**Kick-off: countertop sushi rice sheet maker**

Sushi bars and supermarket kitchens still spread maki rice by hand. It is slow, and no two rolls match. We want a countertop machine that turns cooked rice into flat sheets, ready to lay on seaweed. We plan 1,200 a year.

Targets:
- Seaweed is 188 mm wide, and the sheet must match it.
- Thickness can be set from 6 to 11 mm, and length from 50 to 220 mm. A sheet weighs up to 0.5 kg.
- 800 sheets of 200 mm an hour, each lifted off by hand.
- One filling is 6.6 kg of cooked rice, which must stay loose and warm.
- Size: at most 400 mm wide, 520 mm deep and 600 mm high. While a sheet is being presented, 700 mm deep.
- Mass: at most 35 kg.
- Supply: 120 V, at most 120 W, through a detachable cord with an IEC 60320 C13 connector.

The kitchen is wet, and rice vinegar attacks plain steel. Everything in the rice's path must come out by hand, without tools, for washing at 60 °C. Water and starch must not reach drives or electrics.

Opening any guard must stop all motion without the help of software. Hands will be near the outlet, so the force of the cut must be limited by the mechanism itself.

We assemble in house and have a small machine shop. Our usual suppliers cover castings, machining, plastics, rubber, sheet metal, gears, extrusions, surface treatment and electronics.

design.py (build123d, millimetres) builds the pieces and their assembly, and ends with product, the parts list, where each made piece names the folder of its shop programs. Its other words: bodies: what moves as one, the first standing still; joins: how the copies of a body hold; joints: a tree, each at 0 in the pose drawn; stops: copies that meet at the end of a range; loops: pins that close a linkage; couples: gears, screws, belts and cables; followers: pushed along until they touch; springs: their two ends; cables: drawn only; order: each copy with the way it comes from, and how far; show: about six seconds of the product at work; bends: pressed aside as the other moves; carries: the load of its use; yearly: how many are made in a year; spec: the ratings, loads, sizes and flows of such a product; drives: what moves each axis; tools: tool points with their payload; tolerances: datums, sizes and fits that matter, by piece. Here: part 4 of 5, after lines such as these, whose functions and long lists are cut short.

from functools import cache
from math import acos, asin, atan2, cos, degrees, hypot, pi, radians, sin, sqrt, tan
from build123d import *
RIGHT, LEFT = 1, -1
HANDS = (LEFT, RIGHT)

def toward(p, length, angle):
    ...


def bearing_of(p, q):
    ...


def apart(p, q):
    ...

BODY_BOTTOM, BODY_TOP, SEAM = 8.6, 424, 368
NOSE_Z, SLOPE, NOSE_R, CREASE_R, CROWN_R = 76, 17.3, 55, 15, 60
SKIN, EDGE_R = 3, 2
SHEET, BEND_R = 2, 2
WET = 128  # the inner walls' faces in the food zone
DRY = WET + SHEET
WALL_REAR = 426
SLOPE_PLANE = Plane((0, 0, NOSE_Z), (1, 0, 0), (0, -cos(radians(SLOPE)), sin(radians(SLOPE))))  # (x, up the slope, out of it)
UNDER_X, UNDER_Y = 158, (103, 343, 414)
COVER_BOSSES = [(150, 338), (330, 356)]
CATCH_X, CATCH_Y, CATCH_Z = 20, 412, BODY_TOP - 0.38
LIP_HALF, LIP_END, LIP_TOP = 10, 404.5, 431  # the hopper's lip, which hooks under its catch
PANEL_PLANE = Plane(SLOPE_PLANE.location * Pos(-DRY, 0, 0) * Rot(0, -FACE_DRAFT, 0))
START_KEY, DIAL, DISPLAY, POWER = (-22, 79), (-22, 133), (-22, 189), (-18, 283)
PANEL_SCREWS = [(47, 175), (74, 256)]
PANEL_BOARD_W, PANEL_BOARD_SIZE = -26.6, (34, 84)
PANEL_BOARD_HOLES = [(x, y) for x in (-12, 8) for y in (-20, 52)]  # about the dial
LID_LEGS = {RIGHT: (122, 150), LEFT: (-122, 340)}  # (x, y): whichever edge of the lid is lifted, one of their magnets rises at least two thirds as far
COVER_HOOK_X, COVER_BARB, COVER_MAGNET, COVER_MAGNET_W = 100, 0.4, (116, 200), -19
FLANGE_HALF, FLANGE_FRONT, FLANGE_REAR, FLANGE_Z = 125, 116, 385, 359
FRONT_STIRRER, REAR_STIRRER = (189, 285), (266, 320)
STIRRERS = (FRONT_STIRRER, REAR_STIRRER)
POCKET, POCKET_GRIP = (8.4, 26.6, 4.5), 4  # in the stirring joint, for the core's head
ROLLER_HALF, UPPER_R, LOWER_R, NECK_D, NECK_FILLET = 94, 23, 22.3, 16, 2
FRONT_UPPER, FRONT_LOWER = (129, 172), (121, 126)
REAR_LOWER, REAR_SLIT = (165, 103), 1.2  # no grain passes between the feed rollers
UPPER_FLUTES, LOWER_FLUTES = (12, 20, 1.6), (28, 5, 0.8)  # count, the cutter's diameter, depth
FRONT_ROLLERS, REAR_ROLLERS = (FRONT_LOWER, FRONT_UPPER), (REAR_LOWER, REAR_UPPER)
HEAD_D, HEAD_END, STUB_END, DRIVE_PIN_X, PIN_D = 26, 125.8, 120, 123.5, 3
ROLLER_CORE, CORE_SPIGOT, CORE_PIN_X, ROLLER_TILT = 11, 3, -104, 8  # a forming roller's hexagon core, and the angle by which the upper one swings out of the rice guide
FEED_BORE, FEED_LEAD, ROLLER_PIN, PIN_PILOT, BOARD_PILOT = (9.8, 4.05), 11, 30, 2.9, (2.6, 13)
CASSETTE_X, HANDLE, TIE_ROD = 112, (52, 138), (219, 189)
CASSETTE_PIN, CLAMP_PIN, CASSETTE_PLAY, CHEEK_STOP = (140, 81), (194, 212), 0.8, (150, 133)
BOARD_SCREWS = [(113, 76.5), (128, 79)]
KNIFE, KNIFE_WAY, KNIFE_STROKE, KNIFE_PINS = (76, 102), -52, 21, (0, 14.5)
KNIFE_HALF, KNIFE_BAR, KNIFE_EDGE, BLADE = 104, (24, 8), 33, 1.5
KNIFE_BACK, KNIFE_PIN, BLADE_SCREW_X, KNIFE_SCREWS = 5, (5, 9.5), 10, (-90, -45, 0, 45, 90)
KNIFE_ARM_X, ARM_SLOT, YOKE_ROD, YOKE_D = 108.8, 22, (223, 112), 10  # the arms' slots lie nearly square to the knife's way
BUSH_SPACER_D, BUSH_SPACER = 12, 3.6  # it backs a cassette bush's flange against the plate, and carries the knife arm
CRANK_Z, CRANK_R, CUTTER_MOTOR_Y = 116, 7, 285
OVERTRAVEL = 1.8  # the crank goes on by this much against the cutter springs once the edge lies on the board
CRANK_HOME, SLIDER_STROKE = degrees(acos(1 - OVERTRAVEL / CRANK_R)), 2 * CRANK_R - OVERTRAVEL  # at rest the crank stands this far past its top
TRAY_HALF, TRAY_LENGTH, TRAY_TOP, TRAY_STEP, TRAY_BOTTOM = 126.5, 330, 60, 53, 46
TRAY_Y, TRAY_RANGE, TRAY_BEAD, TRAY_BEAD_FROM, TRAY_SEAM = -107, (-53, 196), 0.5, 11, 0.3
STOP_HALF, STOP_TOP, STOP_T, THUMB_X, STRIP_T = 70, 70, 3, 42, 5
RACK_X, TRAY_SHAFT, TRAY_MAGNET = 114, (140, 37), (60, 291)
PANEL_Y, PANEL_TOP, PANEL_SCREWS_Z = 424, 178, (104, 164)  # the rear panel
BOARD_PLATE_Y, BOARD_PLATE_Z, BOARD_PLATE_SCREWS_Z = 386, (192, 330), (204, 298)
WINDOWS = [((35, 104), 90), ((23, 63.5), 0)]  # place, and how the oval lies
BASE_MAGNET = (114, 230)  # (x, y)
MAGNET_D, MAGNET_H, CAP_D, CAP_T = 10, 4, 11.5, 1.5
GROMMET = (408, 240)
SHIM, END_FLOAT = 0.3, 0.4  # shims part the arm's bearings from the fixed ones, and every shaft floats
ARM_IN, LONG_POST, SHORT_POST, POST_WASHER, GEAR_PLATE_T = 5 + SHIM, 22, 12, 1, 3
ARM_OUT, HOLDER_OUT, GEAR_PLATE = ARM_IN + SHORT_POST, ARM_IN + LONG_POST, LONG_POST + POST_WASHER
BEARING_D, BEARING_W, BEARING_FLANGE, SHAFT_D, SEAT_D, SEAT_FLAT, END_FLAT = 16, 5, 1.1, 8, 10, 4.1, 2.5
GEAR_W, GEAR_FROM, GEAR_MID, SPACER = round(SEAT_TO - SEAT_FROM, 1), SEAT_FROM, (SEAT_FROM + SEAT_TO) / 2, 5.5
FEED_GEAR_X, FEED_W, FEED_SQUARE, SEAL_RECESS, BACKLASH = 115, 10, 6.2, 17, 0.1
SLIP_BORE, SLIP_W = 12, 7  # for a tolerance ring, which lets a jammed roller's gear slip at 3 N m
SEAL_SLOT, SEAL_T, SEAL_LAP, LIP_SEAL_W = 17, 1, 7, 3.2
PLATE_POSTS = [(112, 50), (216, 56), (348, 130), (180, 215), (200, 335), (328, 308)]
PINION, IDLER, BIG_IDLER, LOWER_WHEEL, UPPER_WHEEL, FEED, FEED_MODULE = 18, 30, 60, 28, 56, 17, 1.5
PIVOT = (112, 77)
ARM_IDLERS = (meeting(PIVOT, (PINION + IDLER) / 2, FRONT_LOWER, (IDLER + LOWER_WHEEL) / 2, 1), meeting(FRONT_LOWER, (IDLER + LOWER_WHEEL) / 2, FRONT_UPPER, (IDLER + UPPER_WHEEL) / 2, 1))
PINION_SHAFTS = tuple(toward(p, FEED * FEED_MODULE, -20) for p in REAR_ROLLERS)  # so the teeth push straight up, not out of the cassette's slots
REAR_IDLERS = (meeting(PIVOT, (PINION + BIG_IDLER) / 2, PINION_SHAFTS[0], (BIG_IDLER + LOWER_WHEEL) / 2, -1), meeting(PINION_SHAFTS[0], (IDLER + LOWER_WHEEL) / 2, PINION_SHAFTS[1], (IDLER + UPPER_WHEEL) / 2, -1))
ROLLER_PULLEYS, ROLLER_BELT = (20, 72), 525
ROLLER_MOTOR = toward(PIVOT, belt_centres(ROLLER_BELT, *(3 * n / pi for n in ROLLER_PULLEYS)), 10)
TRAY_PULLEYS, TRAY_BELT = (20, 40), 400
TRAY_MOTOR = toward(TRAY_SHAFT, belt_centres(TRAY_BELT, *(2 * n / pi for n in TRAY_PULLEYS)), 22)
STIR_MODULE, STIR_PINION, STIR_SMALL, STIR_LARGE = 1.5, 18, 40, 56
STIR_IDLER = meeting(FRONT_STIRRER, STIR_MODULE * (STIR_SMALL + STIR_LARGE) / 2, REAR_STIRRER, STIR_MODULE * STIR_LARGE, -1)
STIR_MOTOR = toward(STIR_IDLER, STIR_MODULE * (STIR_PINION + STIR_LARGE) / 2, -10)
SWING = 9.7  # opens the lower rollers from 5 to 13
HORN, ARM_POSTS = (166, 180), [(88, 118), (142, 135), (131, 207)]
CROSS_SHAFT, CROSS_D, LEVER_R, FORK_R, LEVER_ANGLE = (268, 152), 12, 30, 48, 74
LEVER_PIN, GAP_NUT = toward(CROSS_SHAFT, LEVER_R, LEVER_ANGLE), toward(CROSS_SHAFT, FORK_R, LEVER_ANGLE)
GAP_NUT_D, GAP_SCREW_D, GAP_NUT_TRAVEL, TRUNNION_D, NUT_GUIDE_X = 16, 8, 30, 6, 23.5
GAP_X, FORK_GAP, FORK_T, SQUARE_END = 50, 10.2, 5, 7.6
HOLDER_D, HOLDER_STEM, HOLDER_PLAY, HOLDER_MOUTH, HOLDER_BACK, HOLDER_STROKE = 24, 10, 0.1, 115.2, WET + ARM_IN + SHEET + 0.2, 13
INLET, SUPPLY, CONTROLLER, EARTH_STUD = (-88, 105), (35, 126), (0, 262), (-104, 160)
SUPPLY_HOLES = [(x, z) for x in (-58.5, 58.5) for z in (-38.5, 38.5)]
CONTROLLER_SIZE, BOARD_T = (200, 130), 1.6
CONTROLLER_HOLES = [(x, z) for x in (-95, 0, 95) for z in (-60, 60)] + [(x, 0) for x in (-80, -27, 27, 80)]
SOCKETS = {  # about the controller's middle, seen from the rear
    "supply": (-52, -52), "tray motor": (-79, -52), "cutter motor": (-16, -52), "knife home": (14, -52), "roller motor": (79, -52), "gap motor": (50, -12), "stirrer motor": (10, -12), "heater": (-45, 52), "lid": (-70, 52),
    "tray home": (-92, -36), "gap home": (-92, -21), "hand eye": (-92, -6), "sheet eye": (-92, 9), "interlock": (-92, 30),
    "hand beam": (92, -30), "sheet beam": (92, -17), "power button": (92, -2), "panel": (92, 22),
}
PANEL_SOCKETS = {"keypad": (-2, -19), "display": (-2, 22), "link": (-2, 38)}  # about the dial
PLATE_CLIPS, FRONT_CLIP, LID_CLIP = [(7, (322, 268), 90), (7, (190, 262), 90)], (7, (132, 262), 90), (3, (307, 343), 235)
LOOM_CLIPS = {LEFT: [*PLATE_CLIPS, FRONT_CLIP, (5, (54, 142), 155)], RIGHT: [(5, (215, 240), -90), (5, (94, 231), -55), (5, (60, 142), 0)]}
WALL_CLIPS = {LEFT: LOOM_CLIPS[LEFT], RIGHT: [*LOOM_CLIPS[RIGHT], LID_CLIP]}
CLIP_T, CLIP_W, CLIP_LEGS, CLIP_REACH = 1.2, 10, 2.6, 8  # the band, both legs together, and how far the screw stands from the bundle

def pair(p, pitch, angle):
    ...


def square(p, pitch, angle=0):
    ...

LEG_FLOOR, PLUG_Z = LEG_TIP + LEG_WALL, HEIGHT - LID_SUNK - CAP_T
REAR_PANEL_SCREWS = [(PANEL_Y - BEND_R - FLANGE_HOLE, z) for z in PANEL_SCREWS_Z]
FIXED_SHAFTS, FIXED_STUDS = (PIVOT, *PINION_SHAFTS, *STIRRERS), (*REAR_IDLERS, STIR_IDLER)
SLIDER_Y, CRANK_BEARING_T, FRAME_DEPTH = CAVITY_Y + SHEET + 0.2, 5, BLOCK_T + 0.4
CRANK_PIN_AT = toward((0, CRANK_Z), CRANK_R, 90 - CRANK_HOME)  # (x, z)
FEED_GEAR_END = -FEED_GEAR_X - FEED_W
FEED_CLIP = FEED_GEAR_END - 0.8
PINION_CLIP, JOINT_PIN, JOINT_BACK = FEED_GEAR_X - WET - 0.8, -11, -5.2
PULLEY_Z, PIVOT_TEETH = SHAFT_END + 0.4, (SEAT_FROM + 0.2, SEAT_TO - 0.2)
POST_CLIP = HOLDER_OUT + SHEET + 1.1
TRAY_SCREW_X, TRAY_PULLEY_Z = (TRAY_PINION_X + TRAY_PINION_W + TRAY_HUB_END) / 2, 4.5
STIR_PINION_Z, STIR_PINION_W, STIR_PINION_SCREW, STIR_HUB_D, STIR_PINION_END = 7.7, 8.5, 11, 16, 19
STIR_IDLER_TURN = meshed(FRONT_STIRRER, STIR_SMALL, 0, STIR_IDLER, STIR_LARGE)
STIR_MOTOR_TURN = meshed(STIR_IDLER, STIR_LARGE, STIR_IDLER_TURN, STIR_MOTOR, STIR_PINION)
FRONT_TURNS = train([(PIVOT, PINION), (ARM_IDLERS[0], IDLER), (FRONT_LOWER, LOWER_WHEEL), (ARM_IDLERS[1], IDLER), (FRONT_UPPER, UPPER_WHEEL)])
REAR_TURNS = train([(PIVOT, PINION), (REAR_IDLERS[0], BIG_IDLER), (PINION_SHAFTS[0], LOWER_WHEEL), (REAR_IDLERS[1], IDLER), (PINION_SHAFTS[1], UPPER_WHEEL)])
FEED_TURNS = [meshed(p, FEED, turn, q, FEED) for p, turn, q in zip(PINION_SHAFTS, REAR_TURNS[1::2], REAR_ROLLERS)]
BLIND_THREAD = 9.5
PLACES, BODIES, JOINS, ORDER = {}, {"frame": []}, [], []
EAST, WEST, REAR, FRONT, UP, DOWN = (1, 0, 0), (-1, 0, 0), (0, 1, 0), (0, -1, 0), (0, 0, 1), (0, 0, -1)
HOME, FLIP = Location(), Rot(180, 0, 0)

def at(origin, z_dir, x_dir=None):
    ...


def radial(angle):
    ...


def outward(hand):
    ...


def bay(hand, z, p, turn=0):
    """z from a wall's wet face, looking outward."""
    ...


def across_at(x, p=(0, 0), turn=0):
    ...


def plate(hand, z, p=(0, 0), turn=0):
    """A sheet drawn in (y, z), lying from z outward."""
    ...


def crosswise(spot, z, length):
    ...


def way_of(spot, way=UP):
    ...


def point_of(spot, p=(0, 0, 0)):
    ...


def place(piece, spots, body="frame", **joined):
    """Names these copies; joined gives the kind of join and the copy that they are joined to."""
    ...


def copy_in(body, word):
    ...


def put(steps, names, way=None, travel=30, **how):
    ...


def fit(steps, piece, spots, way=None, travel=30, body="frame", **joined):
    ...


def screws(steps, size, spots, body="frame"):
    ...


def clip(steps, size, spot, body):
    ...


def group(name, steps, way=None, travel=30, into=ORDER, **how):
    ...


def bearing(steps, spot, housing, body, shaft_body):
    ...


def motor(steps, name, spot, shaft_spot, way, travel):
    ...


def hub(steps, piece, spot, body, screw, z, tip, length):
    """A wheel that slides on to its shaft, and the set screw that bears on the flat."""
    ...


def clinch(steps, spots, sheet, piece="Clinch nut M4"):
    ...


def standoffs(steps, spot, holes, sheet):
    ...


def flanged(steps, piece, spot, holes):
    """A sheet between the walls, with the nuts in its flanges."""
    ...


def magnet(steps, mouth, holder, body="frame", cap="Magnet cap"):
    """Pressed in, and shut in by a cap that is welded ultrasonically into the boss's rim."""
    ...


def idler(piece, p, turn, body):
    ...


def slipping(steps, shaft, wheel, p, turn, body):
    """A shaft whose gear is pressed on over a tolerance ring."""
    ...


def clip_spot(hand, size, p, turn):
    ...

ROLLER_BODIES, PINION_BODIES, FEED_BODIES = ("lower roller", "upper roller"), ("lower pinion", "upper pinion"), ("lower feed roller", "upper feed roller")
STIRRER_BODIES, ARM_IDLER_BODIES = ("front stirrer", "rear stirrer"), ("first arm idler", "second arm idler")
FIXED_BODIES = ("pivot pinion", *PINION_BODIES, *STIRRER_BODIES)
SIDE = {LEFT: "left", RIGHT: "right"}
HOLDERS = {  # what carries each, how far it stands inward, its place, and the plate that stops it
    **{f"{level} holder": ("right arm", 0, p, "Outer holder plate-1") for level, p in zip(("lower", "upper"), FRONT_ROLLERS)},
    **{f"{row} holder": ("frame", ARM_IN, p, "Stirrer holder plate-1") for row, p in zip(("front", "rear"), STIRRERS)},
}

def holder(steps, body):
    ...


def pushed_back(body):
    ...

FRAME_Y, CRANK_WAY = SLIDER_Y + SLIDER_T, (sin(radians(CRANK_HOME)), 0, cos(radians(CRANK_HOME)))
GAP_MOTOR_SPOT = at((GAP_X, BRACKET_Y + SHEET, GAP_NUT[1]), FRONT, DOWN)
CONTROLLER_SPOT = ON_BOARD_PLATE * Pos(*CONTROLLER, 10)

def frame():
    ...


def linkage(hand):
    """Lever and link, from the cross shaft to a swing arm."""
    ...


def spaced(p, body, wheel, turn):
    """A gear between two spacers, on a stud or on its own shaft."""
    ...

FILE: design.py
def left_bay():
    arm_shafts = list(zip((PIVOT, *FRONT_ROLLERS), ("pivot pinion", *ROLLER_BODIES)))
    steps, top = [], ARM_IN + SHEET
    inner = fit(steps, "Inner arm plate", [plate(LEFT, ARM_IN, PIVOT)], body="left arm")
    for p, body in arm_shafts:
        bearing(steps, bay(LEFT, top, p) * FLIP, inner, "left arm", body)
    fit(steps, "Short standoff", [bay(LEFT, ARM_IN, p) for p in ARM_POSTS], EAST, 15, "left arm", press=inner)
    fit(steps, "Short stud", [bay(LEFT, top, p) for p in ARM_IDLERS], WEST, 10, "left arm", press=inner)
    fit(steps, "Link pin", [bay(LEFT, ARM_IN, HORN)], EAST, 10, "left arm")
    washers = place("Sponge washer", [bay(LEFT, SHEET + SEAL_T, p) for p in FRONT_ROLLERS], "left arm", glue=inner)
    put(steps, washers, EAST, 10)
    fit(steps, "Seal plate", [across_at(-DRY - SEAL_T, PIVOT)], EAST, 10, "left arm", glue=washers)
    fit(ORDER, "Shim ring", [bay(LEFT, SHEET + BEARING_FLANGE, PIVOT)], WEST, 10, "pivot pinion")
    group("left arm", steps, WEST)
    fit(ORDER, "Pivot pinion", [bay(LEFT, 0, PIVOT)], WEST, 30, "pivot pinion")
    steps, (lower_turn, upper_turn) = [], FRONT_TURNS[1::2]
    fit(ORDER, "Roller shaft", [bay(LEFT, 0, FRONT_LOWER, lower_turn)], WEST, 30, "lower roller")
    fit(ORDER, "Roller gear", [bay(LEFT, GEAR_FROM, FRONT_LOWER, lower_turn)], WEST, 20, "lower roller")
    slipping(steps, "Upper roller shaft", "Upper roller gear", FRONT_UPPER, upper_turn, "upper roller")
    group("upper roller shaft", steps, WEST)
    for p, body, turn in zip(ARM_IDLERS, ARM_IDLER_BODIES, FRONT_TURNS[::2]):
        idler("Idler", p, turn, body)
    linkage(LEFT)
    for p, wheel, body, turn in zip(PINION_SHAFTS, ("Slip gear", "Upper roller gear"), PINION_BODIES, REAR_TURNS[1::2]):
        steps = []
        slipping(steps, "Pinion shaft", wheel, p, turn, body)
        fit(steps, "Spacer", [bay(LEFT, SHEET + BEARING_FLANGE, p)], EAST, 30, body)
        fit(steps, "Spacer", [bay(LEFT, GEAR_PLATE - BEARING_FLANGE - SPACER, p)], WEST, 30, body)
        group(body, steps, WEST)
    for p, piece, body, turn in zip(REAR_IDLERS, ("Big idler", "Idler"), ("big idler", "rear idler"), REAR_TURNS[::2]):
        spaced(p, body, piece, turn)
    steps = []
    outer = fit(steps, "Outer arm plate", [plate(LEFT, ARM_OUT, PIVOT)], body="left arm")
    for p, body in arm_shafts:
        bearing(steps, bay(LEFT, ARM_OUT, p), outer, "left arm", body)
    group("outer arm plate", steps, WEST, 35)
    screws(ORDER, "Screw M4x6", [bay(LEFT, ARM_OUT + SHEET, p) for p in ARM_POSTS], "left arm")
    fit(ORDER, "Shim ring", [bay(LEFT, ARM_OUT + BEARING_W - BEARING_FLANGE, PIVOT)], WEST, 30, "pivot pinion")
    for p, body in zip(STIRRERS, STIRRER_BODIES):
        fit(ORDER, "Stirrer shaft", [bay(LEFT, 0, p)], WEST, 30, body)
        spaced(p, body, f"{body.capitalize()} gear", 0)
    spaced(STIR_IDLER, "stirrer idler", "Intermediate gear", STIR_IDLER_TURN)
    hub(ORDER, "Stirrer pinion", bay(LEFT, STIR_PINION_Z, STIR_MOTOR, STIR_MOTOR_TURN), "stirrer rotor", "Set screw M4x5", STIR_PINION_SCREW, 3, 5)
    steps = []
    cheek = fit(steps, "Gear plate", [across_at(-WET - GEAR_PLATE - GEAR_PLATE_T)])
    for p, body in zip(FIXED_SHAFTS, FIXED_BODIES):
        bearing(steps, bay(LEFT, GEAR_PLATE, p), cheek, "frame", body)
    fit(steps, "Pinion bush", [bay(LEFT, GEAR_PLATE, STIR_MOTOR)], EAST, 15, press=cheek)
    spot = bay(LEFT, GEAR_PLATE, ROLLER_MOTOR, -90)
    motor(steps, "Roller", spot, spot, EAST, 25)
    screws(steps, "Screw M4x8", [bay(LEFT, GEAR_PLATE + GEAR_PLATE_T, p) for p in square(ROLLER_MOTOR, 47.14)])
    fit(ORDER, "Large washer M4", [bay(LEFT, LONG_POST, p) for p in PLATE_POSTS], WEST, 10)
    group("gear plate", steps, WEST, 90)
    screws(ORDER, "Screw M4x10", [bay(LEFT, GEAR_PLATE + GEAR_PLATE_T, p) for p in PLATE_POSTS])
    put(ORDER, ["Pinion cap-1"], EAST, 10)  # until the pivot pinion has all four bearings, an anvil backs its wet end and the inner ring there
    hub(ORDER, "Roller motor pulley", bay(LEFT, PULLEY_Z, ROLLER_MOTOR, -90), "roller rotor", "Set screw M3x4", 3.5, 3.5, 4)
    hub(ORDER, "Roller pulley", bay(LEFT, PULLEY_Z, PIVOT), "pivot pinion", "Set screw M4x5", 3.5, 3.5, 5)
    put(ORDER, place("Roller belt", [bay(LEFT, PULLEY_Z + 13, ROLLER_MOTOR, bearing_of(ROLLER_MOTOR, PIVOT))]), in_place="wound")  # laid over both pulleys, then tightened in the motor's slots

def couplings():
    """What the drive shafts carry in the food zone."""
    for p, body, turn in zip((*PINION_SHAFTS, *STIRRERS), FIXED_BODIES[1:], (*REAR_TURNS[1::2], 0, 0)):
        spot = bay(LEFT, 0, p, turn)
        fit(ORDER, "Lip seal", [spot * Pos(0, 0, JOINT_BACK + 0.1)], EAST, 20, body, press=copy_in(body, "shaft"))
        if p in PINION_SHAFTS:
            fit(ORDER, "Feed pinion", [spot * Pos(0, 0, FEED_GEAR_X - WET)], EAST, 20, body)
            clip(ORDER, "E-clip 6", bay(LEFT, PINION_CLIP, p, turn), body)
        else:
            joint = fit(ORDER, "Stirring joint", [spot], EAST, 20, body)
            fit(ORDER, "Joint pin", [crosswise(spot, JOINT_PIN, 30)], FRONT, 32, body, press=[joint, copy_in(body, "shaft")])
    for p, body, turn in zip(FRONT_ROLLERS, ROLLER_BODIES, FRONT_TURNS[1::2]):
        spot = bay(LEFT, 0, p, turn)
        fit(ORDER, "Lip seal", [spot * Pos(0, 0, SHEET - LIP_SEAL_W)], EAST, 15, body, press=copy_in(body, "shaft"))
        fit(ORDER, "Drive pin", [crosswise(spot, DRIVE_PIN_X - WET, 16)], way_of(spot, WEST), 18, body, press=copy_in(body, "shaft"))


def right_bay():
    steps, top = [], HOLDER_OUT + SHEET
    inner = fit(steps, "Inner holder plate", [plate(RIGHT, ARM_IN, PIVOT)], body="right arm")
    fit(steps, "Pivot bush", [bay(RIGHT, ARM_IN, PIVOT)], WEST, 10, "right arm", press=inner)
    fit(steps, "Long standoff", [bay(RIGHT, ARM_IN, p) for p in ARM_POSTS], WEST, 25, "right arm", press=inner)
    fit(steps, "Link pin", [bay(RIGHT, ARM_IN, HORN)], WEST, 10, "right arm")
    outer = fit(steps, "Outer holder plate", [plate(RIGHT, HOLDER_OUT, PIVOT)], EAST, 10, "right arm")
    fit(steps, "Pivot bush", [bay(RIGHT, top, PIVOT) * FLIP], EAST, 10, "right arm", press=outer)
    screws(steps, "Screw M4x6", [bay(RIGHT, top, p) for p in ARM_POSTS], "right arm")
    for body in list(HOLDERS)[:2]:
        holder(steps, body)
    fit(steps, "Splash plate", [across_at(DRY + 0.15, PIVOT)], WEST, 20, "right arm")
    group("right arm", steps, EAST, 40)
    clip(ORDER, "E-clip 6", bay(RIGHT, POST_CLIP, PIVOT, 90), "frame")
    linkage(RIGHT)
    hub(ORDER, "Tray motor pulley", bay(RIGHT, TRAY_PULLEY_Z, TRAY_MOTOR, 90), "tray rotor", "Set screw M3x4", 3.5, 2, 4)
    hub(ORDER, "Tray pulley", bay(RIGHT, TRAY_PULLEY_Z, TRAY_SHAFT, 90), "tray shaft", "Set screw M3x4", 3.5, 3.5, 4)
    put(ORDER, place("Tray belt", [bay(RIGHT, TRAY_PULLEY_Z + 11.5, TRAY_MOTOR, bearing_of(TRAY_MOTOR, TRAY_SHAFT))]), in_place="wound")  # laid on likewise


ON_PANEL, ON_REAR = PANEL_PLANE.location, at((0, WALL_REAR, 0), FRONT, EAST)
PANEL_BOARD_SPOT, SUPPLY_SPOT = ON_PANEL * Pos(*DIAL, PANEL_BOARD_W), ON_REAR * Pos(*SUPPLY, SHEET)
INLET_SPOT = at((INLET[0], WALL_REAR, INLET[1]), REAR, WEST)
EARTH_TAGS = [ON_REAR * Pos(*EARTH_STUD, SHEET + 4.5 * k) * Rot(0, 0, turn) for k, turn in enumerate((-90, 0))]


def board(steps, piece, spot, holes, way=UP):
    name = fit(steps, piece, [spot], way_of(spot, way), 40)
    screws(steps, "Screw M3x6", [spot * Pos(*p, BOARD_T) for p in holes])
    return name


def electrics():
    steps, out = [], way_of(ON_PANEL)
    bracket = fit(steps, "Panel bracket", [ON_PANEL])
    clinch(steps, [bay(LEFT, 2 * SHEET, p) for p in PANEL_SCREWS], bracket)
    standoffs(steps, PANEL_BOARD_SPOT, PANEL_BOARD_HOLES, bracket)
    panel_board = board(steps, "Panel board", PANEL_BOARD_SPOT, PANEL_BOARD_HOLES, (-2, 0, 1))
    spot = PANEL_BOARD_SPOT * Pos(0, 0, BOARD_T)
    put(steps, place("Encoder", [spot], solder=panel_board) + place("Encoder shaft", [spot], "dial"), out, 10)
    group("panel", steps, WEST, 50)
    screws(ORDER, "Screw M4x6", [bay(LEFT, 0, p) * FLIP for p in PANEL_SCREWS])
    board(ORDER, "Controller board", CONTROLLER_SPOT, CONTROLLER_HOLES)
    steps = []
    panel = flanged(steps, "Rear panel", ON_REAR, REAR_PANEL_SCREWS)
    clinch(steps, [ON_REAR * Pos(*p, SHEET) for p in pair(INLET, 40, 0)], panel, "Clinch nut M3")
    fit(steps, "Power supply", [SUPPLY_SPOT], FRONT, 10)
    screws(steps, "Screw M3x4", [SUPPLY_SPOT * Pos(*p, -SHEET) * FLIP for p in SUPPLY_HOLES])  # 2 deep, which is all that the supply allows
    fit(steps, "Mains inlet", [INLET_SPOT], REAR, 40)
    screws(steps, "Screw M3x8", [INLET_SPOT * Pos(*p, 3) for p in pair((0, 0), 40, 0)])
    fit(steps, "Earth stud", [ON_REAR * Pos(*EARTH_STUD)], REAR, 15, press=panel)
    for tag in EARTH_TAGS:  # the incoming earth lies lowest, under a nut of its own
        for piece, z in (("Earth tag", 0), ("Earth washer", 0.8), ("Earth nut", 1.3)):
            fit(steps, piece, [tag * Pos(0, 0, z)], FRONT, 15)
    fit(steps, "Tray buffer", [at((x, PANEL_Y, TRAY_STEP + 2), REAR, EAST) for x in (-60, 60)], FRONT, 10, glue=panel)
    group("rear panel", steps, REAR, 50)
    for hand in HANDS:
        screws(ORDER, "Screw M4x6", [bay(hand, SHEET, p) for p in REAR_PANEL_SCREWS])
        for size, p, turn in WALL_CLIPS[hand]:
            spot = clip_spot(hand, size, p, turn)
            seat = spot * Pos(size / 2 + CLIP_REACH, 0, CLIP_LEGS)
            fit(ORDER, f"Cable clip {size}", [spot], outward(hand), 15)
            fit(ORDER, "Washer M4", [seat], outward(hand), 10)
            screws(ORDER, "Screw M4x8", [seat * Pos(0, 0, 0.8)])


def covers():
    out, inward = way_of(ON_PANEL), way_of(ON_PANEL, DOWN)
    for hand in HANDS:
        steps, bosses = [], [bay(hand, SHEET, p) * FLIP for p in COVER_BOSSES]
        cover = fit(steps, f"{SIDE[hand].title()} cover", [HOME])
        fit(steps, "Insert", bosses, outward(-hand), 10, press=cover)  # knurled, and melted in rather than pressed
        if hand == LEFT:
            put(steps, place("Keypad", [ON_PANEL], glue=cover) + place("Keypad window", [ON_PANEL]), out, 10)
            fit(steps, "Display", [ON_PANEL * Pos(*DISPLAY, -SKIN)], inward, 10, glue=cover)
            spot = ON_PANEL * Pos(*POWER)
            put(steps, place("Power button", [spot]) + place("Power button cap", [spot]), out, 35)
            fit(steps, "Power button nut", [spot * Pos(0, 0, -SKIN - 3)], inward, 30)
        group(f"{SIDE[hand]} cover", steps, outward(hand), 60)
        screws(ORDER, "Screw M4x8", [boss * Pos(0, 0, SHEET) for boss in bosses])
        screws(ORDER, "Screw M4x8", [Pos(hand * UNDER_X, y, BODY_BOTTOM + 0.25) * FLIP for y in UNDER_Y[:2]])
    fit(ORDER, "Dial", [ON_PANEL * Pos(*DIAL, 1.8)], out, 15, "dial", press="Encoder shaft-1")  # 1.2 clear of the keypad, for a push of 0.5
    fit(ORDER, "Rear cover", [HOME], REAR, 70)
    screws(ORDER, "Screw M4x8", [Pos(hand * UNDER_X, UNDER_Y[2], BODY_BOTTOM + 0.28) * FLIP for hand in HANDS])
    catch = Pos(0, CATCH_Y, CATCH_Z)
    fit(ORDER, "Hopper catch", [catch], UP, 10)
    screws(ORDER, "Screw M4x10", [catch * Pos(hand * CATCH_X, 0, SHEET) for hand in HANDS])


def cassette():
    steps, knife = [], []
    bar_spot = across_at(0, KNIFE, KNIFE_WAY)
    bar = fit(knife, "Knife bar", [bar_spot], body="knife")
    blade = bar_spot * Pos(0, KNIFE_BAR[1] / 2, 0) * Rot(-90, 0, 0)
    fit(knife, "Blade", [blade], way_of(blade), 10, "knife")
    screws(knife, "Screw M3x10", [blade * Pos(BLADE_SCREW_X, y, BLADE) for y in KNIFE_SCREWS], "knife")
    pins = {hand: [at((hand * KNIFE_HALF, *toward(KNIFE, s, KNIFE_WAY)), outward(hand), REAR) for s in KNIFE_PINS] for hand in HANDS}
    for hand in HANDS:
        fit(knife, "Knife pin", [pin * Pos(0, 0, -KNIFE_PIN[1]) for pin in pins[hand]], outward(hand), 12, "knife", press=bar)
        fit(knife, "Knife sleeve", pins[hand], outward(hand), 12, "knife")  # the front one rolls in the arm's slot
    group("knife", knife, into=steps)
    fit(steps, "Cutting board", [across_at(0)], DOWN, 20)
    for p, body, turn, flute in zip(REAR_ROLLERS, FEED_BODIES, FEED_TURNS, (LOWER_R - LOWER_FLUTES[2], UPPER_R - UPPER_FLUTES[2])):
        roller, spot = [], across_at(0, p, turn)
        shaft = fit(roller, "Feed shaft", [spot], body=body)
        drum = fit(roller, body.capitalize(), [spot], EAST, 215, body, press=shaft)
        fit(roller, "Roller pin", [crosswise(spot * Pos(flute - ROLLER_PIN / 2, 0, 0), 0, ROLLER_PIN)], way_of(spot, EAST), 35, body, press=[shaft, drum])  # its end lies flush in a flute
        group(body, roller, UP, 30, steps)
    fit(steps, "Yoke rod", [across_at(-KNIFE_ARM_X, YOKE_ROD)], REAR, 20, "yoke")
    fit(steps, "Cassette rod", [across_at(-CASSETTE_X, p) for p in (HANDLE, TIE_ROD)], UP, 20)
    for hand in HANDS:
        out = outward(hand)
        flanges = [bay(hand, CASSETTE_X - BUSH_SPACER - WET, p) for p in REAR_ROLLERS]
        fit(steps, "Cassette bush", flanges, out, 20, press=f"Cassette plate-{HANDS.index(hand) + 1}")
        fit(steps, "Bush spacer", flanges, out, 20)
        fit(steps, "Knife arm", [plate(hand, KNIFE_ARM_X - WET, REAR_LOWER)], out, 20, "yoke")
        screws(steps, "Screw M4x10", [bay(hand, KNIFE_ARM_X + SHEET - WET, YOKE_ROD)], "yoke")
        fit(steps, "Knife bush", [pin * Pos(0, 0, CASSETTE_X - KNIFE_HALF - 0.1) for pin in pins[hand]], out, 10, "knife")
        side = []
        cheek = fit(side, "Cassette plate", [plate(hand, CASSETTE_X - WET)])
        fit(side, "Cheek stop", [bay(hand, CASSETTE_X - WET, CHEEK_STOP) * FLIP], outward(-hand), 10, weld=cheek)
        group(f"{SIDE[hand]} cassette plate", side, out, 20, steps)
        screws(steps, "Screw M4x10", [bay(hand, CASSETTE_X + SHEET - WET, p) for p in (HANDLE, TIE_ROD)])
        screws(steps, "Board screw", [bay(hand, CASSETTE_X + SHEET - WET, p) for p in BOARD_SCREWS])
    for p, body, turn in zip(REAR_ROLLERS, FEED_BODIES, FEED_TURNS):
        fit(steps, "Feed gear", [across_at(FEED_GEAR_END, p, turn)], WEST, 15, body)
        clip(steps, "E-clip 5", across_at(FEED_CLIP, p, turn), body)
    group("cassette", steps, path=[[0, -50, 0], [0, -10, 4.4], [0, -190, 0]])  # its gears pass under and over the lower drive pin, however that stands
    screws(ORDER, "Clamp screw", [bay(LEFT, CASSETTE_X - WET, CLAMP_PIN) * FLIP])  # one turn frees the cassette, and the screw stays in its pin


def forming_roller(k, **way_out):
    """It comes out by hand at any gap, with the power off, once its holder is pushed back."""
    p, body, turn = FRONT_ROLLERS[k], ROLLER_BODIES[k], FRONT_TURNS[2 * k + 1]
    steps, core_steps, level, spot = [], [], body.split()[0], across_at(0, p, turn)
    drum = fit(steps, f"{level.title()} forming roller", [spot], body=body)
    core = fit(core_steps, "Roller core", [spot], body=body, press=drum)
    fit(core_steps, "Drive insert", [across_at(-HEAD_END, p, turn)], WEST, 10, body, weld=core, press=drum)  # laser-welded all round, flush
    group(f"{level} roller core", core_steps, WEST, 250, steps)
    fit(steps, "Core pin", [crosswise(spot * Rot(0, 0, 90), CORE_PIN_X, NECK_D)], way_of(spot, REAR), 20, body, press=[core, drum])
    group(f"{level} forming roller", steps, **way_out, aside=pushed_back(f"{level} holder"))


def rollers_and_guide():
    """The upper roller's right end swings forward past the guide's cheek, and its head is drawn off the shaft. Then the guide lifts out, and the lower roller slides off."""
    way, rounded = 165, lambda v: [round(c, 3) for c in v]
    off = Vector(EAST) * cos(radians(ROLLER_TILT)) + Vector(radial(way)) * sin(radians(ROLLER_TILT))
    forming_roller(0, path=[[7.5, 0, 0], [0, -14, 14], [0, -60, 100]])
    put(ORDER, place("Rice guide", [HOME], rests=["Cassette plate-1", "Cassette plate-2"]), path=[[0, 0, 11], [0, 5.5, 0], [0, 0, 51], [0, 14.5, 0], [0, 0, 280]])
    forming_roller(1, turn={"at": [-DRIVE_PIN_X, *FRONT_UPPER], "axis": rounded(radial(way + 90)), "angle": ROLLER_TILT}, path=[rounded(7.2 * off), [0, -8, 8], [0, -75, 105]])


def washables():
    steps, spot = [], Pos(0, TRAY_Y, 0)
    tray = fit(steps, "Tray", [spot], body="tray")
    magnet(steps, spot * Pos(*TRAY_MAGNET, TRAY_TOP - SKIN - MAGNET_H), tray, "tray", "Tray magnet cap")
    fit(steps, "Nut strip", [at((0, TRAY_Y + 3.4 + STRIP_T, TRAY_STEP - 1), FRONT, EAST)], DOWN, 15, "tray")
    fit(steps, "Tray stop", [at((0, TRAY_Y, 0), FRONT, EAST)], FRONT, 10, "tray")
    screws(steps, "Thumb screw", [at((hand * THUMB_X, TRAY_Y - STOP_T, TRAY_STEP - 1), FRONT, EAST) for hand in HANDS], "tray")
    group("tray", steps, FRONT, 230)
    cassette()
    rollers_and_guide()
    steps = []
    base = fit(steps, "Hopper base", [HOME], rests=[f"Hopper pin-{k + 1}" for k in range(4)])
    magnet(steps, Pos(*BASE_MAGNET, FLANGE_Z - SKIN - MAGNET_H), base)
    fit(steps, "Comb guide", [HOME], DOWN, 45, snap=base)
    group("hopper base", steps, UP, 240)
    for p, body in zip(STIRRERS, STIRRER_BODIES):
        steps = []
        core = fit(steps, "Stirrer core", [across_at(0, p)], body=body)
        fit(steps, "Stirrer", [across_at(0, p)], EAST, 230, body, overmould=core)  # moulded round the core, not slid on
        group(body, steps, path=[[POCKET_GRIP + 0.3, 0, 0], [0, 0, 190]], aside=pushed_back(f"{body.split()[0]} holder"))
    stopper = fit(ORDER, "Stirring stopper", [HOME], UP, 140, rests=base)
    steps, spot = [], SLOPE_PLANE.location
    cover = fit(steps, "Front cover", [spot], rests="Cassette rod-1", snap="Cross rod-1")
    magnet(steps, spot * Pos(*COVER_MAGNET, COVER_MAGNET_W), cover)
    group("front cover", steps, turn={"at": [0, *HANDLE], "axis": list(EAST), "angle": 8}, path=[[round(9.5 * c, 2) for c in radial(98 - SLOPE)], [0, -60, 15]])
    hopper = put(ORDER, place("Hopper", [HOME], rests=[base, stopper]), turn={"at": [0, LIP_END - 1.5, LIP_TOP], "axis": list(EAST), "angle": -4}, path=[[0, -6, 0], [0, 0, 80]])  # its lip goes under the catch first
    steps = []
    lid = fit(steps, "Lid", [HOME], rests=hopper)
    fit(steps, "Magnet", [Pos(*p, LEG_FLOOR) for p in LID_LEGS.values()], UP, 120, press=lid)
    fit(steps, "Lid plug", [Pos(*p, PLUG_Z) for p in LID_LEGS.values()], UP, 10, weld=lid)  # ultrasonically
    group("lid", steps, UP, 120)


for stage in (frame, left_bay, couplings, right_bay, electrics, covers, washables):
    stage()
for body, names in BODIES.items():  # where a journal is drawn at its nominal size, the ring has a transition fit and goes on by hand
    JOINS += [[name, copy_in(body, "pinion" if body == "pivot pinion" else "shaft"), "press"] for name in names if "inner ring" in name]


def copies(piece, shape):
    return [spot * shape for spot in PLACES[piece]]


# ---------------------------------------------------------------- what each piece is made of, or sold as

DARK, GREY, GREEN, BLUE, WHITE = "#68686a plastic", "#c3c4c3 plastic", "#7fbf8a plastic", "#2f62b5 plastic", "white plastic"
MADE = [
    ("ABS", DARK, ["Left cover", "Right cover", "Rear cover"]),
    ("ABS", GREY, ["Dial"]),
    ("acetal (POM)", GREY, ["Tray", "Tray magnet cap"]),
    ("PP", GREY, ["Hopper", "Lid", "Lid plug", "Front cover", "Magnet cap"]),
    ("PP", GREEN, ["Hopper base", "Stirring stopper", "Rice guide"]),
    ("PP", WHITE, ["Comb guide", "Stirrer"]),
    ("HDPE", WHITE, ["Upper forming roller", "Lower forming roller", "Upper feed roller", "Lower feed roller", "Cutting board"]),
    ("acetal (POM)", WHITE, ["Tray stop", "Splash plate", "Roller holder", "Stirring joint", "Cutter slider", "Crank block", "Crank bearing"]),
    ("acetal (POM)", BLUE, ["Feed gear"]),
    ("PET", WHITE, ["Seal plate"]),
    ("foam", "#c3c4c3 rubber", ["Slider gasket"]),
    ("acrylic", "#4a0f12 plastic", ["Window"]),
    ("stainless steel 304", "stainless steel", ["Left wall", "Right wall", "Base", "Cavity wall", "Deck", "Hopper catch", "Cassette plate", "Knife arm", "Nut strip", "Top rail", "Low rail", "Stirrer core", "Knife bar", "Holder spring", "Cross shaft", "Fork", "Lever", "Cheek stop", "Inner holder plate"]),
    ("stainless steel 304", "stainless steel", ["Inner arm plate", "Cutter spring", "Feed pinion", "Drive insert", "Roller core"]),
    ("stainless steel 420", "stainless steel", ["Blade"]),
    ("stainless steel 303", "stainless steel", ["Cross rod", "Cassette rod", "Yoke rod", "Hopper pin", "Cassette pin", "Clamp pin", "Feed shaft", "Pinion shaft", "Stirrer shaft", "Roller shaft", "Upper roller shaft", "Pinion cap", "Tray shaft", "Tray pinion", "Short stud", "Long stud", "Link pin", "Pivot post", "Cutter post", "Crank"]),
    ("galvanised steel DX51D", "zinc steel", ["Rear panel", "Board plate", "Gap bracket", "Nut guide", "Panel bracket", "Gear plate", "Cutter motor plate", "Outer arm plate", "Outer holder plate", "Stirrer holder plate", "Link"]),
    ("steel C45", "steel", ["Pivot pinion", "Roller gear", "Slip gear", "Upper roller gear", "Idler", "Big idler", "Stirrer pinion", "Front stirrer gear", "Rear stirrer gear", "Intermediate gear"]),  # greased
    ("phosphor bronze", "bronze", ["Gap nut"]),
    ("FR4", "green plastic", ["Controller board", "Panel board"]),
]
STANDARD = {  # by material; all machine screws and set screws have a thread-locking patch
    "stainless steel 304": {
        **{f"Screw {size}": f"ISO7380 {size}" for size in ("M3x4", "M3x6", "M3x8", "M3x10", "M4x6", "M4x8", "M4x10")},
        "Set screw M3x4": "ISO4026 M3x4", "Set screw M4x5": "ISO4026 M4x5", "Cap screw M4x8": "ISO4762 M4x8", "Board screw": "TAPPING 3.5x13", "Washer M4": "ISO7089 M4", "Lock nut": "ISO10511 M3",
    },
    "stainless steel 420": {"Clinch nut M4": "CLINCH M4", "Sensor stud": "STUD M3x15", "Short standoff": "STANDOFF M4x12"},  # harder than the stainless sheet that they clinch in
    "stainless spring steel 301": {f"E-clip {size}": f"DIN6799 {size}" for size in (5, 6, 8)},
    None: {  # as the catalogue has them: they stay dry
        "Earth nut": "ISO4032 M4", "Earth stud": "STUD M4x12", "Clinch nut M3": "CLINCH M3", "Board standoff": "STANDOFF M3x10", "Insert": "INSERT M4x6", "Magnet": "MAGNET 10x4", "Tray buffer": "FOOT 12x5", "Crank pin": "ISO2338 8x16",
    },
}
PITCH = {3: 0.5, 4: 0.7, 8: 2, 22: 1}


def thread(d, start, end, male=False):
    return {"male": male, "d": d, "pitch": PITCH[d], "from": [round(c, 3) for c in start], "to": [round(c, 3) for c in end]}


def unit(name, material, finish, grams, threads=(), **more):
    return {"bought": name, "material": material, "finish": finish, "grams": grams, **({"threads": list(threads)} if threads else {}), **more}


def motor_unit(piece, name, grams, shaft_grams, pitch, d, deep, screw=()):
    return {
        f"{piece} motor": unit(name, "steel", "black paint" if "stepper" in name else "zinc steel", grams, [thread(d, (*p, 0), (*p, -deep)) for p in square((0, 0), pitch)]),
        f"{piece} motor shaft": unit(name, "steel", "steel", shaft_grams, screw),
    }


def pulley_unit(name, grams, bore, hub_d, screw=3):
    return unit(f"toothed pulley {name}, bore {bore}, for one set screw", "aluminium 6061", "aluminium", grams, [thread(screw, (bore / 2, 0, 3.5), (hub_d / 2, 0, 3.5))])


def thumb_unit(length, d, grams):
    return unit(f"knurled thumb screw M4 x {length}, head {d}, stainless", "stainless steel 303", "stainless steel", grams, [thread(4, (0, 0, 0), (0, 0, -length), True)])


def bush_unit(size, grams):
    return unit(f"dry-running polymer flange bush {size}", "acetal (POM)", "#55565a plastic", grams)


BEARING_NAME, BUTTON_NAME = "flanged ball bearing F688-2RS, 8 x 16 x 5, stainless", "metal push button 22 mm, latching, 24 V 2 A, with a ring LED for an outside resistor"
KEYPAD_NAME, ENCODER_NAME = "membrane keypad, one key, with display window", "EC11 rotary encoder with push switch, 20 detents, short bush, knurled 6 mm shaft with a flat"
UNITS = {
    **motor_unit("Roller", "NEMA stepper motor 23, 56 x 76, tapped M4, D shaft 8, 1.9 N m, 2.8 A", 1040, 14, 47.14, 4, 6.5),
    **motor_unit("Tray", "NEMA stepper motor 17, 42 x 48, D shaft 5, 0.55 N m, 2 A", 370, 6, 31, 3, 5),
    **motor_unit("Gap", "lead screw stepper motor 17 x 40, Tr8 x 2, 100 long, 1.7 A", 274, 35, 31, 3, 5, [thread(8, (0, 0, 3), (0, 0, 100), True)]),
    **motor_unit("Stirrer", "planetary gear motor 42 mm, 24 V, 110 rpm, 2.7 N m, 2.8 A", 690, 12, 32 / sqrt(2), 4, 8),
    **motor_unit("Cutter", "planetary gear motor 36 mm, 24 V, 150 rpm, 1.2 N m, 1 A", 367, 11, 28 / sqrt(2), 3, 7),
    "Roller motor pulley": pulley_unit("HTD 3M, 20 teeth, 9 mm belt", 10, 8, 16), "Roller pulley": pulley_unit("HTD 3M, 72 teeth, 9 mm belt", 120, 8, 18, 4),
    "Tray motor pulley": pulley_unit("GT2, 20 teeth, 6 mm belt", 5, 5, 13), "Tray pulley": pulley_unit("GT2, 40 teeth, 6 mm belt", 15, 8, 18),
    "Roller belt": unit(f"timing belt round-tooth 3 mm, 9 wide, endless, {ROLLER_BELT} long", "rubber", "black rubber", 11, flexible=True),
    "Tray belt": unit(f"timing belt round-tooth 2 mm, 6 wide, endless, {TRAY_BELT} long", "rubber", "black rubber", 3, flexible=True),
    "Bearing outer ring": unit(BEARING_NAME, "stainless steel 420", "steel", 3), "Bearing inner ring": unit(BEARING_NAME, "stainless steel 420", "steel", 1.4),
    "Cross shaft bush": bush_unit("10 x 12 x 5, flange 18", 0.5), "Idler bush": bush_unit("10 x 12 x 9, flange 18", 0.6), "Pinion bush": bush_unit("16 x 18 x 12, flange 24", 1.2), "Pivot bush": bush_unit("8 x 10 x 5.5, flange 15", 0.4),
    "Cassette bush": bush_unit("8 x 10 x 7.5, flange 15", 0.4), "Knife bush": bush_unit("5 x 7 x 5, flange 11", 0.2),
    **{piece: unit(f"grooved pin {size}, hardened stainless", "stainless steel 420", "stainless steel", grams) for piece, size, grams in (("Joint pin", "ISO 8740 3 x 30", 1.7), ("Roller pin", "ISO 8740 3 x 30", 1.7), ("Drive pin", "ISO 8742 3 x 16", 0.9), ("Core pin", "ISO 8742 3 x 16", 0.9), ("Knife pin", "ISO 8745 5 x 20", 3.1))},
    **{piece: unit(f"spacer sleeve {size}", "PA6", WHITE, 0.2) for piece, size in (("Spacer", "10 x 12 x 5.5"), ("Knife sleeve", "5 x 7 x 6.8"))},
    "Bush spacer": unit(f"spacer sleeve 10 x {BUSH_SPACER_D} x {BUSH_SPACER}", "acetal (POM)", WHITE, 0.2),
    "Long standoff": unit(f"blind self-clinching standoff M4 x {LONG_POST}, hardened stainless", "stainless steel 420", "stainless steel", 5.8, [thread(4, (0, 0, LONG_POST), (0, 0, LONG_POST - BLIND_THREAD))]),
    "Tolerance ring": unit(f"tolerance ring {SEAT_D} x {SLIP_BORE} x {SLIP_W} as a torque limiter, slips at 3 N m", "stainless spring steel 301", "stainless steel", 0.5),
    "Sponge washer": unit("silicone sponge washer 17 x 28, 3.2 thick when free, self-adhesive on both sides", "foam", "#c3c4c3 rubber", 0.4),  # drawn as fitted, 2.3 thick
    "Shim ring": unit(f"shim ring 8 x 10 x {SHIM}, stainless", "stainless steel 304", "stainless steel", 0.07), "Large washer M4": unit("large washer ISO7093 M4, 12 x 1", "steel", "zinc steel", 0.8),
    **{f"{side.title()} sealant bead": unit("food-grade silicone sealant", "silicone", "#c3c4c3 rubber", 7) for side in SIDE.values()},
    "Lip seal": unit("axial lip seal 8 x 15, 3.9 wide when free", "rubber NBR", "black rubber", 0.2),  # drawn as fitted, 3.2 wide
    "Grommet": unit("rubber grommet 20 x 15", "rubber EPDM", "black rubber", 2),
    **{f"Cable clip {size}": unit(f"nylon P-clip {size} mm, {CLIP_W} wide, M4, black", "PA6", "black plastic", grams, flexible=True) for size, grams in ((3, 0.5), (5, 0.6), (7, 0.7))},
    "Foot": unit("rubber foot 20 x 12 with steel washer", "rubber NBR", "black rubber", 4),
    "Thumb screw": thumb_unit(12, 12, 4.5), "Clamp screw": thumb_unit(8, 20, 24),
    "Light sender": unit("through-beam light barrier, sender, 24 V 15 mA", "ABS", "black plastic", 6), "Light receiver": unit("through-beam light barrier, receiver, 24 V 15 mA, PNP 100 mA, on in light", "ABS", "black plastic", 6),
    "Magnetic switch": unit("reed switch in a flat case, 24 V 0.5 A, closes at 1.2 mT", "PA6", "black plastic", 3), "Home sensor": unit("Hall sensor in a flat case, 24 V 5 mA, NPN, switches at 5 mT", "PA6", "black plastic", 3),
    "Proximity switch": unit("inductive proximity switch in a flat case, 24 V 10 mA, NPN, range 4 mm", "PA6", "black plastic", 4),
    "Heater": unit("silicone pad heater 24 V 40 W, self-adhesive, backed with 5 mm foam, with thermistor, 75 C thermostat and thermal fuse", "silicone", "#b5482a rubber", 70),
    "Power supply": unit("enclosed switching power supply 100-240 V to 24 V 6.5 A 150 W, with terminal cover", "aluminium", "aluminium", 480, [thread(3, (*p, 0), (*p, 2.5)) for p in SUPPLY_HOLES]),
    "Mains inlet": unit("IEC 60320 C14 inlet with rocker switch and 3 A fuse, 250 V 10 A", "PA6 V0", "black plastic", 28),
    "Earth tag": unit("insulated ring terminal M4", "copper", "tin", 1), "Earth washer": unit("serrated lock washer DIN 6798 A M4", "spring steel", "zinc steel", 0.1),
    "Encoder": unit(ENCODER_NAME, "zinc steel", "zinc steel", 4.5), "Encoder shaft": unit(ENCODER_NAME, "aluminium", "aluminium", 1.2),
    "Keypad": unit(KEYPAD_NAME, "PET", "#3c3c40 plastic", 5), "Keypad window": unit(KEYPAD_NAME, "PET", "#17171d plastic", 0.6),
    "Display": unit("OLED display module 0.96 inch, 5 V 20 mA, I2C", "FR4", "black plastic", 4),
    "Power button": unit(BUTTON_NAME, "stainless steel 304", "stainless steel", 26, [thread(22, (0, 0, 0), (0, 0, -20), True)]), "Power button cap": unit(BUTTON_NAME, "stainless steel 304", "stainless steel", 6),
    "Power button nut": unit("panel nut M22 x 1", "brass", "nickel", 4, [thread(22, (0, 0, 0), (0, 0, 3))]),
}
PIECES = {
    **{name: {"folder": name.lower().replace(" ", "_"), "material": material, "finish": finish} for material, finish, names in MADE for name in names},
    **{name: {"bought": size, **({"material": material, "finish": "stainless steel"} if material else {}), **({"flexible": True} if "clip" in name else {})} for material, sizes in STANDARD.items() for name, size in sizes.items()},
    **UNITS,
}
PIECES["Gap nut"]["threads"] = [thread(8, (-8, 0, 0), (8, 0, 0))]


# ---------------------------------------------------------------- joints

def hinge(name, on, p, axis=WEST, moves=None, **more):
    return {"name": name, "type": "hinge", "on": on, "moves": moves or name, "at": [0, *p] if len(p) == 2 else list(p), "axis": list(axis), **more}


def slide(name, on, p, axis, travel, **more):
    return {"name": name, "type": "slide", "on": on, "moves": name, "at": list(p), "axis": list(axis), "range": list(travel), **more}


def mesh(follower, driver, ratio, words=("gear", "gear")):
    body = lambda joint: {"rollers": "lower roller", "stirrers": "front stirrer"}.get(joint, joint)
    return {"follows": follower, "drive": driver, "ratio": round(ratio, 6), "between": [copy_in(body(joint), word) for joint, word in zip((follower, driver), words)]}


def slot_loop(between, p, axis, along):
    return {"type": "slot", "between": between, "at": list(p), "axis": list(axis), "along": list(along)}


BAY_X, LINK_X = -WET - GEAR_MID, WET + ARM_IN + SHEET

JOINTS = [
    hinge("gap", "frame", (BAY_X, *PIVOT), EAST, "left arm", range=[0, SWING]),
    hinge("right arm", "frame", (-BAY_X, *PIVOT), EAST),
    hinge("cross shaft", "frame", CROSS_SHAFT, EAST),
    *(hinge(f"{SIDE[hand]} link", f"{SIDE[hand]} arm", (hand * LINK_X, *HORN), EAST) for hand in HANDS),
    slide("gap nut", "frame", (GAP_X, *GAP_NUT), FRONT, (0, GAP_NUT_TRAVEL)),
    hinge("gap rotor", "frame", point_of(GAP_MOTOR_SPOT), FRONT),
    hinge("rollers", "left arm", (BAY_X, *FRONT_LOWER), moves="lower roller"),
    *(hinge(body, "left arm", (BAY_X, *p)) for body, p in zip(("upper roller", *ARM_IDLER_BODIES), (FRONT_UPPER, *ARM_IDLERS))),
    *(hinge(body, "frame", (BAY_X, *p)) for body, p in zip(("pivot pinion", "roller rotor", "big idler", "rear idler", *PINION_BODIES), (PIVOT, ROLLER_MOTOR, *REAR_IDLERS, *PINION_SHAFTS))),
    *(hinge(body, "frame", p) for body, p in zip(FEED_BODIES, REAR_ROLLERS)),
    *(slide(body, carrier, (WET + ARM_IN - inward, *p), EAST, (0, HOLDER_STROKE)) for body, (carrier, inward, p, _) in HOLDERS.items()),
    hinge("stirrers", "frame", (BAY_X, *FRONT_STIRRER), moves="front stirrer"),
    *(hinge(body, "frame", (BAY_X, *p)) for body, p in zip(("rear stirrer", "stirrer idler", "stirrer rotor"), (REAR_STIRRER, STIR_IDLER, STIR_MOTOR))),
    hinge("cutter", "frame", (0, CUTTER_MOTOR_Y, CRANK_Z), REAR, "cutter rotor"),
    slide("crank block", "slider", (0, FRAME_Y, CRANK_Z), UP, (0, OVERTRAVEL)),  # it leaves its ledge once the edge lies on the board
    slide("slider", "frame", (0, SLIDER_Y, CRANK_Z), DOWN, (0, SLIDER_STROKE)),
    hinge("yoke", "frame", REAR_LOWER),
    slide("knife", "frame", (0, *KNIFE), radial(KNIFE_WAY + 180), (0, KNIFE_STROKE)),
    slide("tray", "frame", (0, TRAY_SHAFT[0], TRAY_STEP), REAR, TRAY_RANGE, comes_out=True),
    hinge("tray shaft", "frame", TRAY_SHAFT),
    hinge("tray rotor", "frame", (WET, *TRAY_MOTOR)),
    hinge("dial", "frame", point_of(PANEL_BOARD_SPOT), way_of(ON_PANEL), holds_by=["Encoder-1", "Encoder shaft-1"]),
]
LOOPS = [
    *({"between": [f"{SIDE[hand]} link", "cross shaft"], "at": [hand * LINK_X, *LEVER_PIN], "axis": list(EAST)} for hand in HANDS),
    slot_loop(["cross shaft", "gap nut"], (GAP_X, *GAP_NUT), EAST, radial(LEVER_ANGLE)),
    slot_loop(["crank block", "cutter rotor"], (CRANK_PIN_AT[0], FRAME_Y + FRAME_DEPTH / 2, CRANK_PIN_AT[1]), REAR, EAST),
    slot_loop(["slider", "yoke"], (0, *YOKE_ROD), EAST, REAR),
    slot_loop(["yoke", "knife"], (KNIFE_ARM_X + 1, *KNIFE), EAST, radial(ARM_SLOT)),
]
COUPLES = [
    mesh("first arm idler", "rollers", -LOWER_WHEEL / IDLER, ("idler", "gear")),
    mesh("second arm idler", "rollers", -LOWER_WHEEL / IDLER, ("idler", "gear")),
    mesh("upper roller", "second arm idler", -IDLER / UPPER_WHEEL, ("gear", "idler")),
    mesh("pivot pinion", "first arm idler", -IDLER / PINION, ("pinion", "idler")),
    mesh("big idler", "pivot pinion", -PINION / BIG_IDLER, ("idler", "pinion")),
    mesh("lower pinion", "big idler", -BIG_IDLER / LOWER_WHEEL, ("gear", "idler")),
    mesh("rear idler", "lower pinion", -LOWER_WHEEL / IDLER, ("idler", "gear")),
    mesh("upper pinion", "rear idler", -IDLER / UPPER_WHEEL, ("gear", "idler")),
    *(mesh(roller, pinion, -1, ("feed gear", "feed pinion")) for roller, pinion in zip(FEED_BODIES, PINION_BODIES)),
    {"follows": "roller rotor", "drive": "pivot pinion", "between": ["Roller motor pulley-1", "Roller pulley-1"], "belt": "Roller belt-1"},
    mesh("stirrer idler", "stirrers", -STIR_SMALL / STIR_LARGE),
    mesh("rear stirrer", "stirrer idler", -1),
    mesh("stirrer rotor", "stirrer idler", -STIR_LARGE / STIR_PINION, ("pinion", "gear")),
    {"follows": "tray shaft", "drive": "tray", "ratio": round(360 / (pi * PINION), 6), "between": ["Tray pinion-1", "Tray-1"]},
    {"follows": "tray rotor", "drive": "tray shaft", "between": ["Tray motor pulley-1", "Tray pulley-1"], "belt": "Tray belt-1"},
    {"follows": "gap rotor", "drive": "gap nut", "ratio": -360 / PITCH[8], "between": ["Gap motor shaft-1", "Gap nut-1"]},
]

CUT_AT = round(360 - 2 * CRANK_HOME)  # the crank's turn at which the edge meets the board


def spring_lift(turn):
    """How far the crank, beyond that, lifts its block against the cutter springs."""
    return round(CRANK_R * (cos(radians(CRANK_HOME + turn)) - cos(radians(CRANK_HOME))), 2)


# ---------------------------------------------------------------- cables

def cable(d, *points, finish="black rubber"):
    """An axis among the points sets the cable's direction there too."""
    places = [p.position if isinstance(p, Axis) else Vector(p) for p in points]
    ways = [p.direction if isinstance(p, Axis) else (places[min(k + 1, len(places) - 1)] - places[max(k - 1, 0)]).normalized() for k, p in enumerate(points)]
    return {"d": d, "finish": finish, "through": [["frame", [round(c, 1) for c in p], [round(c, 2) for c in way]] for p, way in zip(places, ways)]}


def clipped(hand, clips, d, seat):
    """Through these clips, away from the grommet. The cable lies against the band, at the angle seat from the screw's side."""
    run = []
    for size, p, turn in clips:
        x, z = toward((0, size / 2 + CLIP_T), (size - d) / 2, seat)
        ends = [(clip_spot(hand, size, p, turn) * Pos(x, y, z)).position for y in (-CLIP_W / 2, CLIP_W / 2)]
        near, far = sorted(ends, key=lambda q: apart((q.Y, q.Z), GROMMET))
        run += [Axis(q, far - near) for q in (near, far)]
    return run


def socket(name, shift=0):
    x, z = SOCKETS[name]
    return [point_of(CONTROLLER_SPOT, (x + shift, z, height)) for height in (BOARD_T, BOARD_T + 14)]


def terminal(k):
    return [point_of(SUPPLY_SPOT, (-70, 9.5 * k, height)) for height in (32, 19.5)]


def under_plate(name, shift=0):
    """From a socket, down behind the controller and forward under its plate."""
    foot, top = socket(name, shift)
    x, y, z = top
    low = BOARD_PLATE_Z[0] - 9
    drop = [(x, y + 12.5, z - 13), (x, y + 12.5, low + 14)] if z > low + 40 else [(x, y + 13, (z + low) / 2)]
    return [foot, top, *drop, (x, y, low), (x, BOARD_PLATE_Y + 6, low)]


def through_grommet(hand, k, count):
    y, z = toward(GROMMET, 4, 360 * k / count)
    return [(hand * (WET + out), y, z) for out in (-10, 1, 12)]


def to_pillar(name, hand, k, count):
    """From a socket, through a wall, and forward."""
    (foot, top), way = socket(name), through_grommet(hand, k, count)
    return [foot, top, (hand * 101, top[1] + 9, (2 * top[2] + way[0][2]) / 3), *way, (hand * 156, way[0][1] - 18, way[0][2] + 3)]


def on_wall(hand, p, high):
    return [(hand * (DRY + high + lift), *p) for lift in (8, 0)]


def on_panel(*points):
    return [point_of(ON_PANEL, p) for p in points]


def panel_socket(name):
    return [point_of(PANEL_BOARD_SPOT, (*PANEL_SOCKETS[name], height)) for height in (BOARD_T, BOARD_T + 8)]


EYE_CABLE, REED_WIRE = 2.6, 1.4


def eye_run(hand, k):
    """A pillar's two light barrier cables lie side by side in each clip."""
    run = []
    for row in LOOM_CLIPS[hand]:
        run += clipped(hand, [row], EYE_CABLE, 180 + (1 - 2 * k) * degrees(asin(min(1, EYE_CABLE / (row[0] - EYE_CABLE)))))
        if row == FRONT_CLIP:
            run += [(-155 - 3 * k, 105, 234), (-157 - 3 * k, 88, 182)]  # down behind the panel's bracket
    y, z = WINDOWS[k][0]
    return [*run, (hand * (151 + 3 * k), y + 8, z + 13), Axis((hand * (DRY + 8), y, z), outward(-hand))]
